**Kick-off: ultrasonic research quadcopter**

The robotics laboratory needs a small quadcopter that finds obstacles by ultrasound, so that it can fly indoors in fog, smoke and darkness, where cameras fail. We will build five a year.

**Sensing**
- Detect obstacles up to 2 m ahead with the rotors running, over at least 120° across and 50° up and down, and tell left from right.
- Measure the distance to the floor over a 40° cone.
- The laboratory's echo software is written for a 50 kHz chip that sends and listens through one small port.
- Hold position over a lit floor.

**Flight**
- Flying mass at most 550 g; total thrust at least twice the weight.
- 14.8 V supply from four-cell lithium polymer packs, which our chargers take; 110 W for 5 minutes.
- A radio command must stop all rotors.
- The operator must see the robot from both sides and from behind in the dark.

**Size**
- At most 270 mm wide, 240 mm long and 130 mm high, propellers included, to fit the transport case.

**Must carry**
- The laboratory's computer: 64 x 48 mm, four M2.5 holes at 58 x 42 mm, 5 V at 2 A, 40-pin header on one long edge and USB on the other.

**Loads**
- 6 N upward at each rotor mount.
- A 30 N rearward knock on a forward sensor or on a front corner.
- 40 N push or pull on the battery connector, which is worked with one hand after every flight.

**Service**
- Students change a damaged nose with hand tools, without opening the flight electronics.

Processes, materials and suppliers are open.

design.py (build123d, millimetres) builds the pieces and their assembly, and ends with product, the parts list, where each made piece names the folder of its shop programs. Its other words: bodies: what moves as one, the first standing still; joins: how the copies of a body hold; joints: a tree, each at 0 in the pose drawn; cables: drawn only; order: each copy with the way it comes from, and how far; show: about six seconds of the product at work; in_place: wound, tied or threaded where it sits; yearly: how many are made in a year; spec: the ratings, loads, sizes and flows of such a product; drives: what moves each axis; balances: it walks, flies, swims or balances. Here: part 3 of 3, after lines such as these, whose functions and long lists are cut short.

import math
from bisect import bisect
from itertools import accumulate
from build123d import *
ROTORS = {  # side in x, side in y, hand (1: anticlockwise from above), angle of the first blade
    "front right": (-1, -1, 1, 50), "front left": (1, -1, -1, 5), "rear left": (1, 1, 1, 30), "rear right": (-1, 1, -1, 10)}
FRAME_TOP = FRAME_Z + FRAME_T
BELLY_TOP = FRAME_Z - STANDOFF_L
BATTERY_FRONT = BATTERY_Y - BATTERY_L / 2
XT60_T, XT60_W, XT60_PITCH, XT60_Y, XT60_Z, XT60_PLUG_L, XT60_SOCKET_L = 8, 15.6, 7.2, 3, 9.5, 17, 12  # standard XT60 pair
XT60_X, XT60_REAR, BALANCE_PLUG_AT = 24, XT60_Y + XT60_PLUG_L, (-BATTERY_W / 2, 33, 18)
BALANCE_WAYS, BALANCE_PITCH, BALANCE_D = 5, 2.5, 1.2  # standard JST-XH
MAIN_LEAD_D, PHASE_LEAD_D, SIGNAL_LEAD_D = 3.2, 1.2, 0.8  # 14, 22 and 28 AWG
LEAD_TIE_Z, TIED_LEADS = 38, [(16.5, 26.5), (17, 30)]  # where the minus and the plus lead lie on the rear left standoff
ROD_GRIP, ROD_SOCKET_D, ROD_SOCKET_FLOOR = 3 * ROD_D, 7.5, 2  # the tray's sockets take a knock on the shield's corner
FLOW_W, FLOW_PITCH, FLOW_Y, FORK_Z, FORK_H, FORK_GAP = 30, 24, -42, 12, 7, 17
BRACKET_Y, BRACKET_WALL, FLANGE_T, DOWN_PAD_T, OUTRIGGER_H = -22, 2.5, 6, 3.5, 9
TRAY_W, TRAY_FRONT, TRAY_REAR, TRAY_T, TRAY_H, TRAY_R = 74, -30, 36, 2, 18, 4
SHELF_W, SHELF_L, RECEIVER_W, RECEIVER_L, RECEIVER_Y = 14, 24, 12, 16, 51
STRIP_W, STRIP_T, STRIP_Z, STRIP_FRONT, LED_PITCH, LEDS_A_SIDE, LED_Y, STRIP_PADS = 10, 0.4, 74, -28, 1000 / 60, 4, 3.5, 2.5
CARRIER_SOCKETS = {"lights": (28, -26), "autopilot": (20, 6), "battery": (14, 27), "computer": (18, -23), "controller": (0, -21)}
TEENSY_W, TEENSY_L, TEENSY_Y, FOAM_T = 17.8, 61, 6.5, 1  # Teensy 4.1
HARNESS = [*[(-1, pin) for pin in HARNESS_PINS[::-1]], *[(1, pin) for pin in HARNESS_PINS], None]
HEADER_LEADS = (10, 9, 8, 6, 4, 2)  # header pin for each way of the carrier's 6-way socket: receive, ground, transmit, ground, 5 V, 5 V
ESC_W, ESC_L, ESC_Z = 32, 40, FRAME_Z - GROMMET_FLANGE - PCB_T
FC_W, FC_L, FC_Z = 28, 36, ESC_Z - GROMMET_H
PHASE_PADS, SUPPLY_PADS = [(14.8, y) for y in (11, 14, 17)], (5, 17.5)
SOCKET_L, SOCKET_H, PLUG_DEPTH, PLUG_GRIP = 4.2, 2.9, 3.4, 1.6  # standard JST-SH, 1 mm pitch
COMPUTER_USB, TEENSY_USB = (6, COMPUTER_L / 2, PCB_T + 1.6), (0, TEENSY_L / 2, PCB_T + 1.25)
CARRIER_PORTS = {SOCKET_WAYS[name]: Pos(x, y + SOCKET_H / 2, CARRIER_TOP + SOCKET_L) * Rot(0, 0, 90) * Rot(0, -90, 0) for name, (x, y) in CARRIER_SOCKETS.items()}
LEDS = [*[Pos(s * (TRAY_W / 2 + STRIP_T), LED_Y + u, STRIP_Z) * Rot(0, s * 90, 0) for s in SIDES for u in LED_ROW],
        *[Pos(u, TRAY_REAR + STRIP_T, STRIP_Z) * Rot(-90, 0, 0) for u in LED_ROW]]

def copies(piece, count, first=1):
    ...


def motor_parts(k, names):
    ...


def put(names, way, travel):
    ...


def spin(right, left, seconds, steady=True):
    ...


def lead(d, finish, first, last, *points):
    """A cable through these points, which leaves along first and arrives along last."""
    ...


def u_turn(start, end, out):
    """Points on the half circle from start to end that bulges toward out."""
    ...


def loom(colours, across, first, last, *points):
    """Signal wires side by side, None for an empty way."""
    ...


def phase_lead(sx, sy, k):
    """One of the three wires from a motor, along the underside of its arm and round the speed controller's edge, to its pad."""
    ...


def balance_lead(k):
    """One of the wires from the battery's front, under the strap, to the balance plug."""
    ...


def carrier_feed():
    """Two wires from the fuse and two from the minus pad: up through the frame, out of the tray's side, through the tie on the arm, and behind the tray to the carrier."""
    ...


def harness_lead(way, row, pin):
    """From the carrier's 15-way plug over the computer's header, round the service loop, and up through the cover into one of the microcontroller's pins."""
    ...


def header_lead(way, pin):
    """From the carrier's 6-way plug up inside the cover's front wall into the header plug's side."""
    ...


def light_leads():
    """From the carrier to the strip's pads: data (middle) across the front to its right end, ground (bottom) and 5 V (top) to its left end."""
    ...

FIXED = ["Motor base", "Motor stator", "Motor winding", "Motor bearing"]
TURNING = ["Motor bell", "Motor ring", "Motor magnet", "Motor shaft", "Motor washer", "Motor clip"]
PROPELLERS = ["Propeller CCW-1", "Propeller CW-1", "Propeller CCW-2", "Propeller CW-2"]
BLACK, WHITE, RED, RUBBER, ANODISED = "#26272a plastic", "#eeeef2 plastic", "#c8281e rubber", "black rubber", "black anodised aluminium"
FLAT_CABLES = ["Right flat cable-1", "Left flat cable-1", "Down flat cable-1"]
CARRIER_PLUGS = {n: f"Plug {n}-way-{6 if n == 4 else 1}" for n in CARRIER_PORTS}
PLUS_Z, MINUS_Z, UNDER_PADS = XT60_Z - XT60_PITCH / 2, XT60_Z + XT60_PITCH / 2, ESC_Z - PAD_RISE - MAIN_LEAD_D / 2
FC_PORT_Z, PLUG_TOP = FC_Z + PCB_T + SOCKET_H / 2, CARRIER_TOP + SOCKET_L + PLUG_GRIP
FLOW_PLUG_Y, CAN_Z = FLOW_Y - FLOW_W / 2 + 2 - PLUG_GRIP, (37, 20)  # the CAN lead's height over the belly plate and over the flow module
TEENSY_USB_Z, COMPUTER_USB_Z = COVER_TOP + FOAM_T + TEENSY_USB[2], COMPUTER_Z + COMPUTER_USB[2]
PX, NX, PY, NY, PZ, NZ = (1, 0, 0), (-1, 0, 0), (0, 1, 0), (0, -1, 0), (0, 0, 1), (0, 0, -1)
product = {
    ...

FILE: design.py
    # Rails
    #   14.8 V, 8 A in hover, 55 A at full throttle, 89 A while all four rotors speed up: battery (120C, 102 A), XT60 pair (60 A, 180 A in bursts),
    #     14 AWG leads, speed controller with its capacitor. The plug is fast in the bracket, and its leads are hooked and tied clear of the rear left rotor.
    #     Each channel (40 A) feeds one motor (22 A peak) through three 22 AWG wires; the motors have no brakes or encoders.
    #     The pack has no fuse or protection board, as is usual in flight: the flight controller reads the speed controller's shunt, takes the throttle
    #     back if 60 A is passed for a second, and lands at 3.5 V a cell. The pack is charged off the robot through its balance plug.
    #   14.8 V, 0.2 A: speed controller to the flight controller (8-way lead, with the four throttle signals and the current reading).
    #   14.8 V, 1.2 A: speed controller to the carrier (two wires a pole, fused 4 A at the pad and 2 A on the carrier, tied to the rear left arm).
    #   5 V, 2 A from the flight controller: flow module (CAN lead) and receiver (serial lead).
    #   5 V, 3 A from the carrier: computer (2 A, header plug), the microcontroller through the computer's USB, and the light strip (0.7 A),
    #     whose right end is fed by the two grey wires across the front.
    #   3.3 V and 1.8 V, 10 mA from the carrier: two fixed-direction level shifters, and the three sonars through their flat cables, which are pieces.
    #     Both rails are on only while the microcontroller's own 3.3 V is, so nothing drives its pins while it has no supply.
    # Signals: sonars, carrier, harness, microcontroller, USB, computer, carrier, serial lead, flight controller (its port is 5 V, transmit, receive,
    #   ground; the 5 V way is empty, and the carrier crosses the two lines).
    # Stop: the radio's kill switch disarms all four channels through the receiver; the XT60 pair is the hard disconnect.
    "cables": [
        *[phase_lead(sx, sy, k) for sx, sy, _, _ in ROTORS.values() for k in range(3)],
        *[lead(MAIN_LEAD_D, colour, NY, PY, (XT60_X - 20, BATTERY_FRONT, z), *u_turn((XT60_X - 20, XT60_Y - XT60_SOCKET_L, z), (XT60_X, XT60_Y - XT60_SOCKET_L, z), NY))
          for colour, z in ((RED, PLUS_Z), (RUBBER, MINUS_Z))],
        lead(MAIN_LEAD_D, RUBBER, PY, (-0.85, -0.4, 0.3), (XT60_X, XT60_REAR, MINUS_Z), (23.5, 26.5, 15.5), (22, 30, 22), (18, 27, 34), (*TIED_LEADS[0], LEAD_TIE_Z), (14, 24.5, 44), (7, 22.5, 49.5),
             (-SUPPLY_PADS[0] - 1, SUPPLY_PADS[1], UNDER_PADS)),
        lead(MAIN_LEAD_D, RED, PY, (-0.7, -0.7, 0.2), (XT60_X, XT60_REAR, PLUS_Z), (22.5, 29, 10), (18, 32.5, 20), (18.5, 31.5, 30.5), (*TIED_LEADS[1], LEAD_TIE_Z), (16.5, 27.5, 45), (13.5, 23.5, 49.5),
             (SUPPLY_PADS[0] + 1, SUPPLY_PADS[1], UNDER_PADS)),
        *[balance_lead(k) for k in range(BALANCE_WAYS)],
        *loom([RED, RUBBER, *[WHITE] * 6], (PX, PX), NY, PY, (0, -ESC_L / 2 - PLUG_GRIP, ESC_Z - SOCKET_H / 2), (0, -25, (ESC_Z + FC_Z - SOCKET_H) / 2), (0, -FC_L / 2 - PLUG_GRIP, FC_Z - SOCKET_H / 2)),
        # The CAN lead goes down through the belly plate's window and forward through the bracket's, which keep it out of the rotors' reach
        *loom([RED, WHITE, WHITE, RUBBER], (NY, NX), NX, PY, *u_turn((-FC_W / 2 - PLUG_GRIP, 0, FC_Z - SOCKET_H / 2), (-FC_W / 2 - PLUG_GRIP, 0, CAN_Z[0]), NX),
              (-9, -1, CAN_Z[0]), (-3, -8, BELLY_TOP + 0.5), (-1, -15, 26), (0, BRACKET_Y - BRACKET_WALL, CAN_Z[1]), (0, FLOW_Y, CAN_Z[1]),
              *u_turn((0, FLOW_PLUG_Y, CAN_Z[1]), (0, FLOW_PLUG_Y, FORK_Z + SOCKET_H / 2), NY)),
        *loom([None, WHITE, WHITE, RUBBER], (NY, PX), PX, NZ, (FC_W / 2 + PLUG_GRIP, -3.6, FC_PORT_Z), (23, -2.5, 52), (28.5, 1.5, 62), (30.8, 4, 72), (30.5, 8.5, 81), (23, 9, 86),
              (*CARRIER_SOCKETS["autopilot"], PLUG_TOP)),
        *loom([RED, WHITE, WHITE, RUBBER], (PY, NX), NX, PY, (-FC_W / 2 - PLUG_GRIP, 3.6, FC_PORT_Z), (-21.5, 4.5, 52), (-24, 5.5, 60), (-21, 9, 66.5), (-12, 17, 68), (-3.5, 27, 67.2), (0, TRAY_REAR - 1, 66.8),
              (0, RECEIVER_Y - RECEIVER_L / 2 - PLUG_GRIP, FRAME_TOP + TRAY_T + FOAM_T + 1 + SOCKET_H / 2)),
        *carrier_feed(),
        *[header_lead(way, pin) for way, pin in enumerate(HEADER_LEADS)],
        *[harness_lead(way, *pin) for way, pin in enumerate(HARNESS) if pin],
        *light_leads(),
        *[lead(1.4, "#c4c6ca plastic", (0, -1, -0.25), (0, 1, 0.25), (-38.2, -27.3, z), (-36.3, -33, z - 1.7), (-29, -35, z - 3), (0, -35, z - 3.5), (29, -35, z - 3), (36.3, -33, z - 1.7), (38.2, -27.3, z))
          for z in (STRIP_Z - STRIP_PADS, STRIP_Z + STRIP_PADS)],
        lead(2.5, RUBBER, NX, PX, *u_turn((-5, 40, TEENSY_USB_Z), (-5, 40, COMPUTER_USB_Z), NX), (COMPUTER_USB[0] - 5.5, 40, COMPUTER_USB_Z)),
    ],
    "order": [
        put("Belly plate-1", PZ, 10), put(copies("Standoff", 4), PZ, 10), put(copies("Belly screw", 4), NZ, 12),
        {"group": "down sonar", "steps": [put("Sonar board-3", PZ, 10), put("Flat cable socket-3", PZ, 10), put("Down horn-1", NZ, 10)]},
        {"group": "bracket", "steps": [
            put("Belly bracket-1", PZ, 10), put(copies("Insert M3", 3), PZ, 10), put(copies("Insert M2", 4), NZ, 15), put(["Flow module-1", "Blue LED-1"], NZ, 20),
            put(copies("Flow screw", 4), NZ, 15), put("@down sonar", NZ, 20), put(copies("Horn screw", 2, 5), PZ, 25)]},
        put("@bracket", NZ, 40), put(copies("Bracket screw", 2), PZ, 30), put("Pad packer-1", NZ, 40), put("Battery pad-1", NZ, 40),
        {"group": "speed controller", "steps": [put("Speed controller-1", PZ, 10), put(copies("Grommet", 4), PZ, 12), put("Capacitor-1", NZ, 15), put("Feed fuse-1", PZ, 10), put("Plug 8-way-1", NY, 10)]},
        {"group": "flight controller", "steps": [
            put(["Flight controller-1", "Green LED-1"], PZ, 10), put(copies("Grommet", 4, 5), PZ, 12), put("Plug 8-way-2", NY, 10), put("Plug 4-way-1", PX, 10), put(copies("Plug 4-way", 2, 2), NX, 10)]},
        # The twelve phase wires are soldered as soon as the speed controller is on, with its pads open to the iron
        {"group": "frame", "steps": [
            put("Frame-1", PZ, 10), *[put(motor_parts(k, FIXED + TURNING), NZ, 20) for k in range(4)], put(copies("Motor screw", 12), PZ, 15),
            put("Foam tape-4", NZ, 10), put(copies("Stack screw", 4), PZ, 30), put("@speed controller", NZ, 30), put("@flight controller", NZ, 20), put(copies("Stack nut", 4), NZ, 10)]},
        # The CAN lead's free plug is threaded through both windows as the frame comes down
        put("@frame", PZ, 30), put("Plug 4-way-4", NY, 10), put("XT60 plug-1", PX, 20), {"put": ["Lead tie-1"], "in_place": "tied"},
        {"group": "tray", "steps": [
            put("Tray-1", PZ, 10), put(copies("Insert M2.5", 4), PZ, 12),
            put(["Light strip-1", *copies("Strip LED", len(LEDS))], PY, 70),  # it is straight and is wrapped round the tray
            put("Foam tape-1", PZ, 20), put("Receiver-1", PZ, 20), {"put": ["Plug 4-way-5"], "path": [[0, -4, 0], [12, 0, 0]]},
            put("Wing rod-1", NX, ROD_GRIP + 6), put("Wing rod-2", PX, ROD_GRIP + 6), put("Rod foot-1", NX, 10), put("Rod foot-2", PX, 10)]},
        put("@tray", PZ, 20), put(copies("Washer", 4), PZ, 25), put(copies("Tray screw", 4), PZ, 30),
        *[{"group": f"sonar {k}", "steps": [put(f"Sonar board-{k}", PY, 10), put(f"Flat cable socket-{k}", PY, 10), put(f"Forward horn-{k}", NY, 10)]} for k in (1, 2)],
        {"group": "shield", "steps": [
            put("Shield-1", PZ, 10), put("Rim-1", NZ, 10), put("Rim-2", PZ, 10), put("Truss-1", PY, 110), put("@sonar 1", NY, 10), put("@sonar 2", NY, 10), put(copies("Horn screw", 4), PY, 12)]},
        # The nose drops over the front motors' screw heads. With its five screws out and the rod feet peeled it comes off whole, and the horn screws lie open
        {"put": ["@shield"], "path": [[0, 0, 3], [0, -110, 0]]}, put("Washer-5", PZ, 60), put("Truss screw-1", PZ, 60), put(copies("Truss pad screw", 4), PZ, 40),
        {"group": "carrier", "steps": [put("Carrier board-1", PZ, 10), put([*[f"Socket {n}-way-1" for n in CARRIER_PORTS], *copies("Flat cable socket", 3, 4)], PZ, 10)]},
        put("@carrier", PZ, 30), put(copies("Board spacer", 4), PZ, 30), put([CARRIER_PLUGS[n] for n in (3, 4, 5, 6)], PZ, 15), {"put": ["Feed tie-1"], "in_place": "tied"},
        # Each flat cable is locked into its sonar before the horn is screwed on, and only laid and plugged into the carrier here
        *[{"put": [cable], "in_place": "threaded"} for cable in FLAT_CABLES], {"put": copies("Rod tape", 2), "in_place": "wound"},
        put("Computer-1", PZ, 20), put(copies("Computer screw", 4), PZ, 20), put("Header plug-1", PZ, 15),
        {"group": "cover", "steps": [put("Cover-1", PZ, 10), put(copies("Foam tape", 2, 2), PZ, 10), put("Microcontroller-1", PZ, 10), put("Step cap-1", PZ, 12), put(copies("Cap screw", 4), NZ, 25)]},
        # The harness lets the cover stand 50 mm above its seat while the 15-way plug is pushed home, and folds into its loop as the cover comes down
        put(CARRIER_PLUGS[15], PZ, 20), put("@cover", PZ, 30), put(["USB-C plug-1", "Micro USB plug-1"], PY, 15),
        put(copies("Step tape", 2), PZ, 10), put("Nose tape-1", (0, -1, 1), 20), put("Apron tape-1", (0, -1, 1), 20),
        put(PROPELLERS, NZ, 45), put(copies("Propeller nut", 4), NZ, 40),
        put(["Battery-1", "Balance plug-1"], NZ, 40), {"put": ["Battery strap-1"], "in_place": "tied"}, put("XT60 socket-1", NY, 10),
    ],
    "show": [{"light": True, "seconds": 0.5}, spin(2, 2, 1.5, False), spin(6, 6, 1.5), spin(8.5, 10.5, 1.2), spin(13, 13, 1.2), spin(16, 16, 1.1)],
    "spec": {"grams": 460, "volts": 14.8, "watts": 110, "run_hours": 5 / 60,
             "loads": [*[{"on": c, "newtons": 6, "way": PZ} for c in copies("Motor base", 4)],  # one and a half times the most that one rotor pulls
                       # A knock on a horn, six times the robot's weight. The nose has no crush stroke: a strike at flying speed breaks the truss, which is then exchanged
                       {"on": "Forward horn-1", "newtons": 30, "way": PY}]},
}
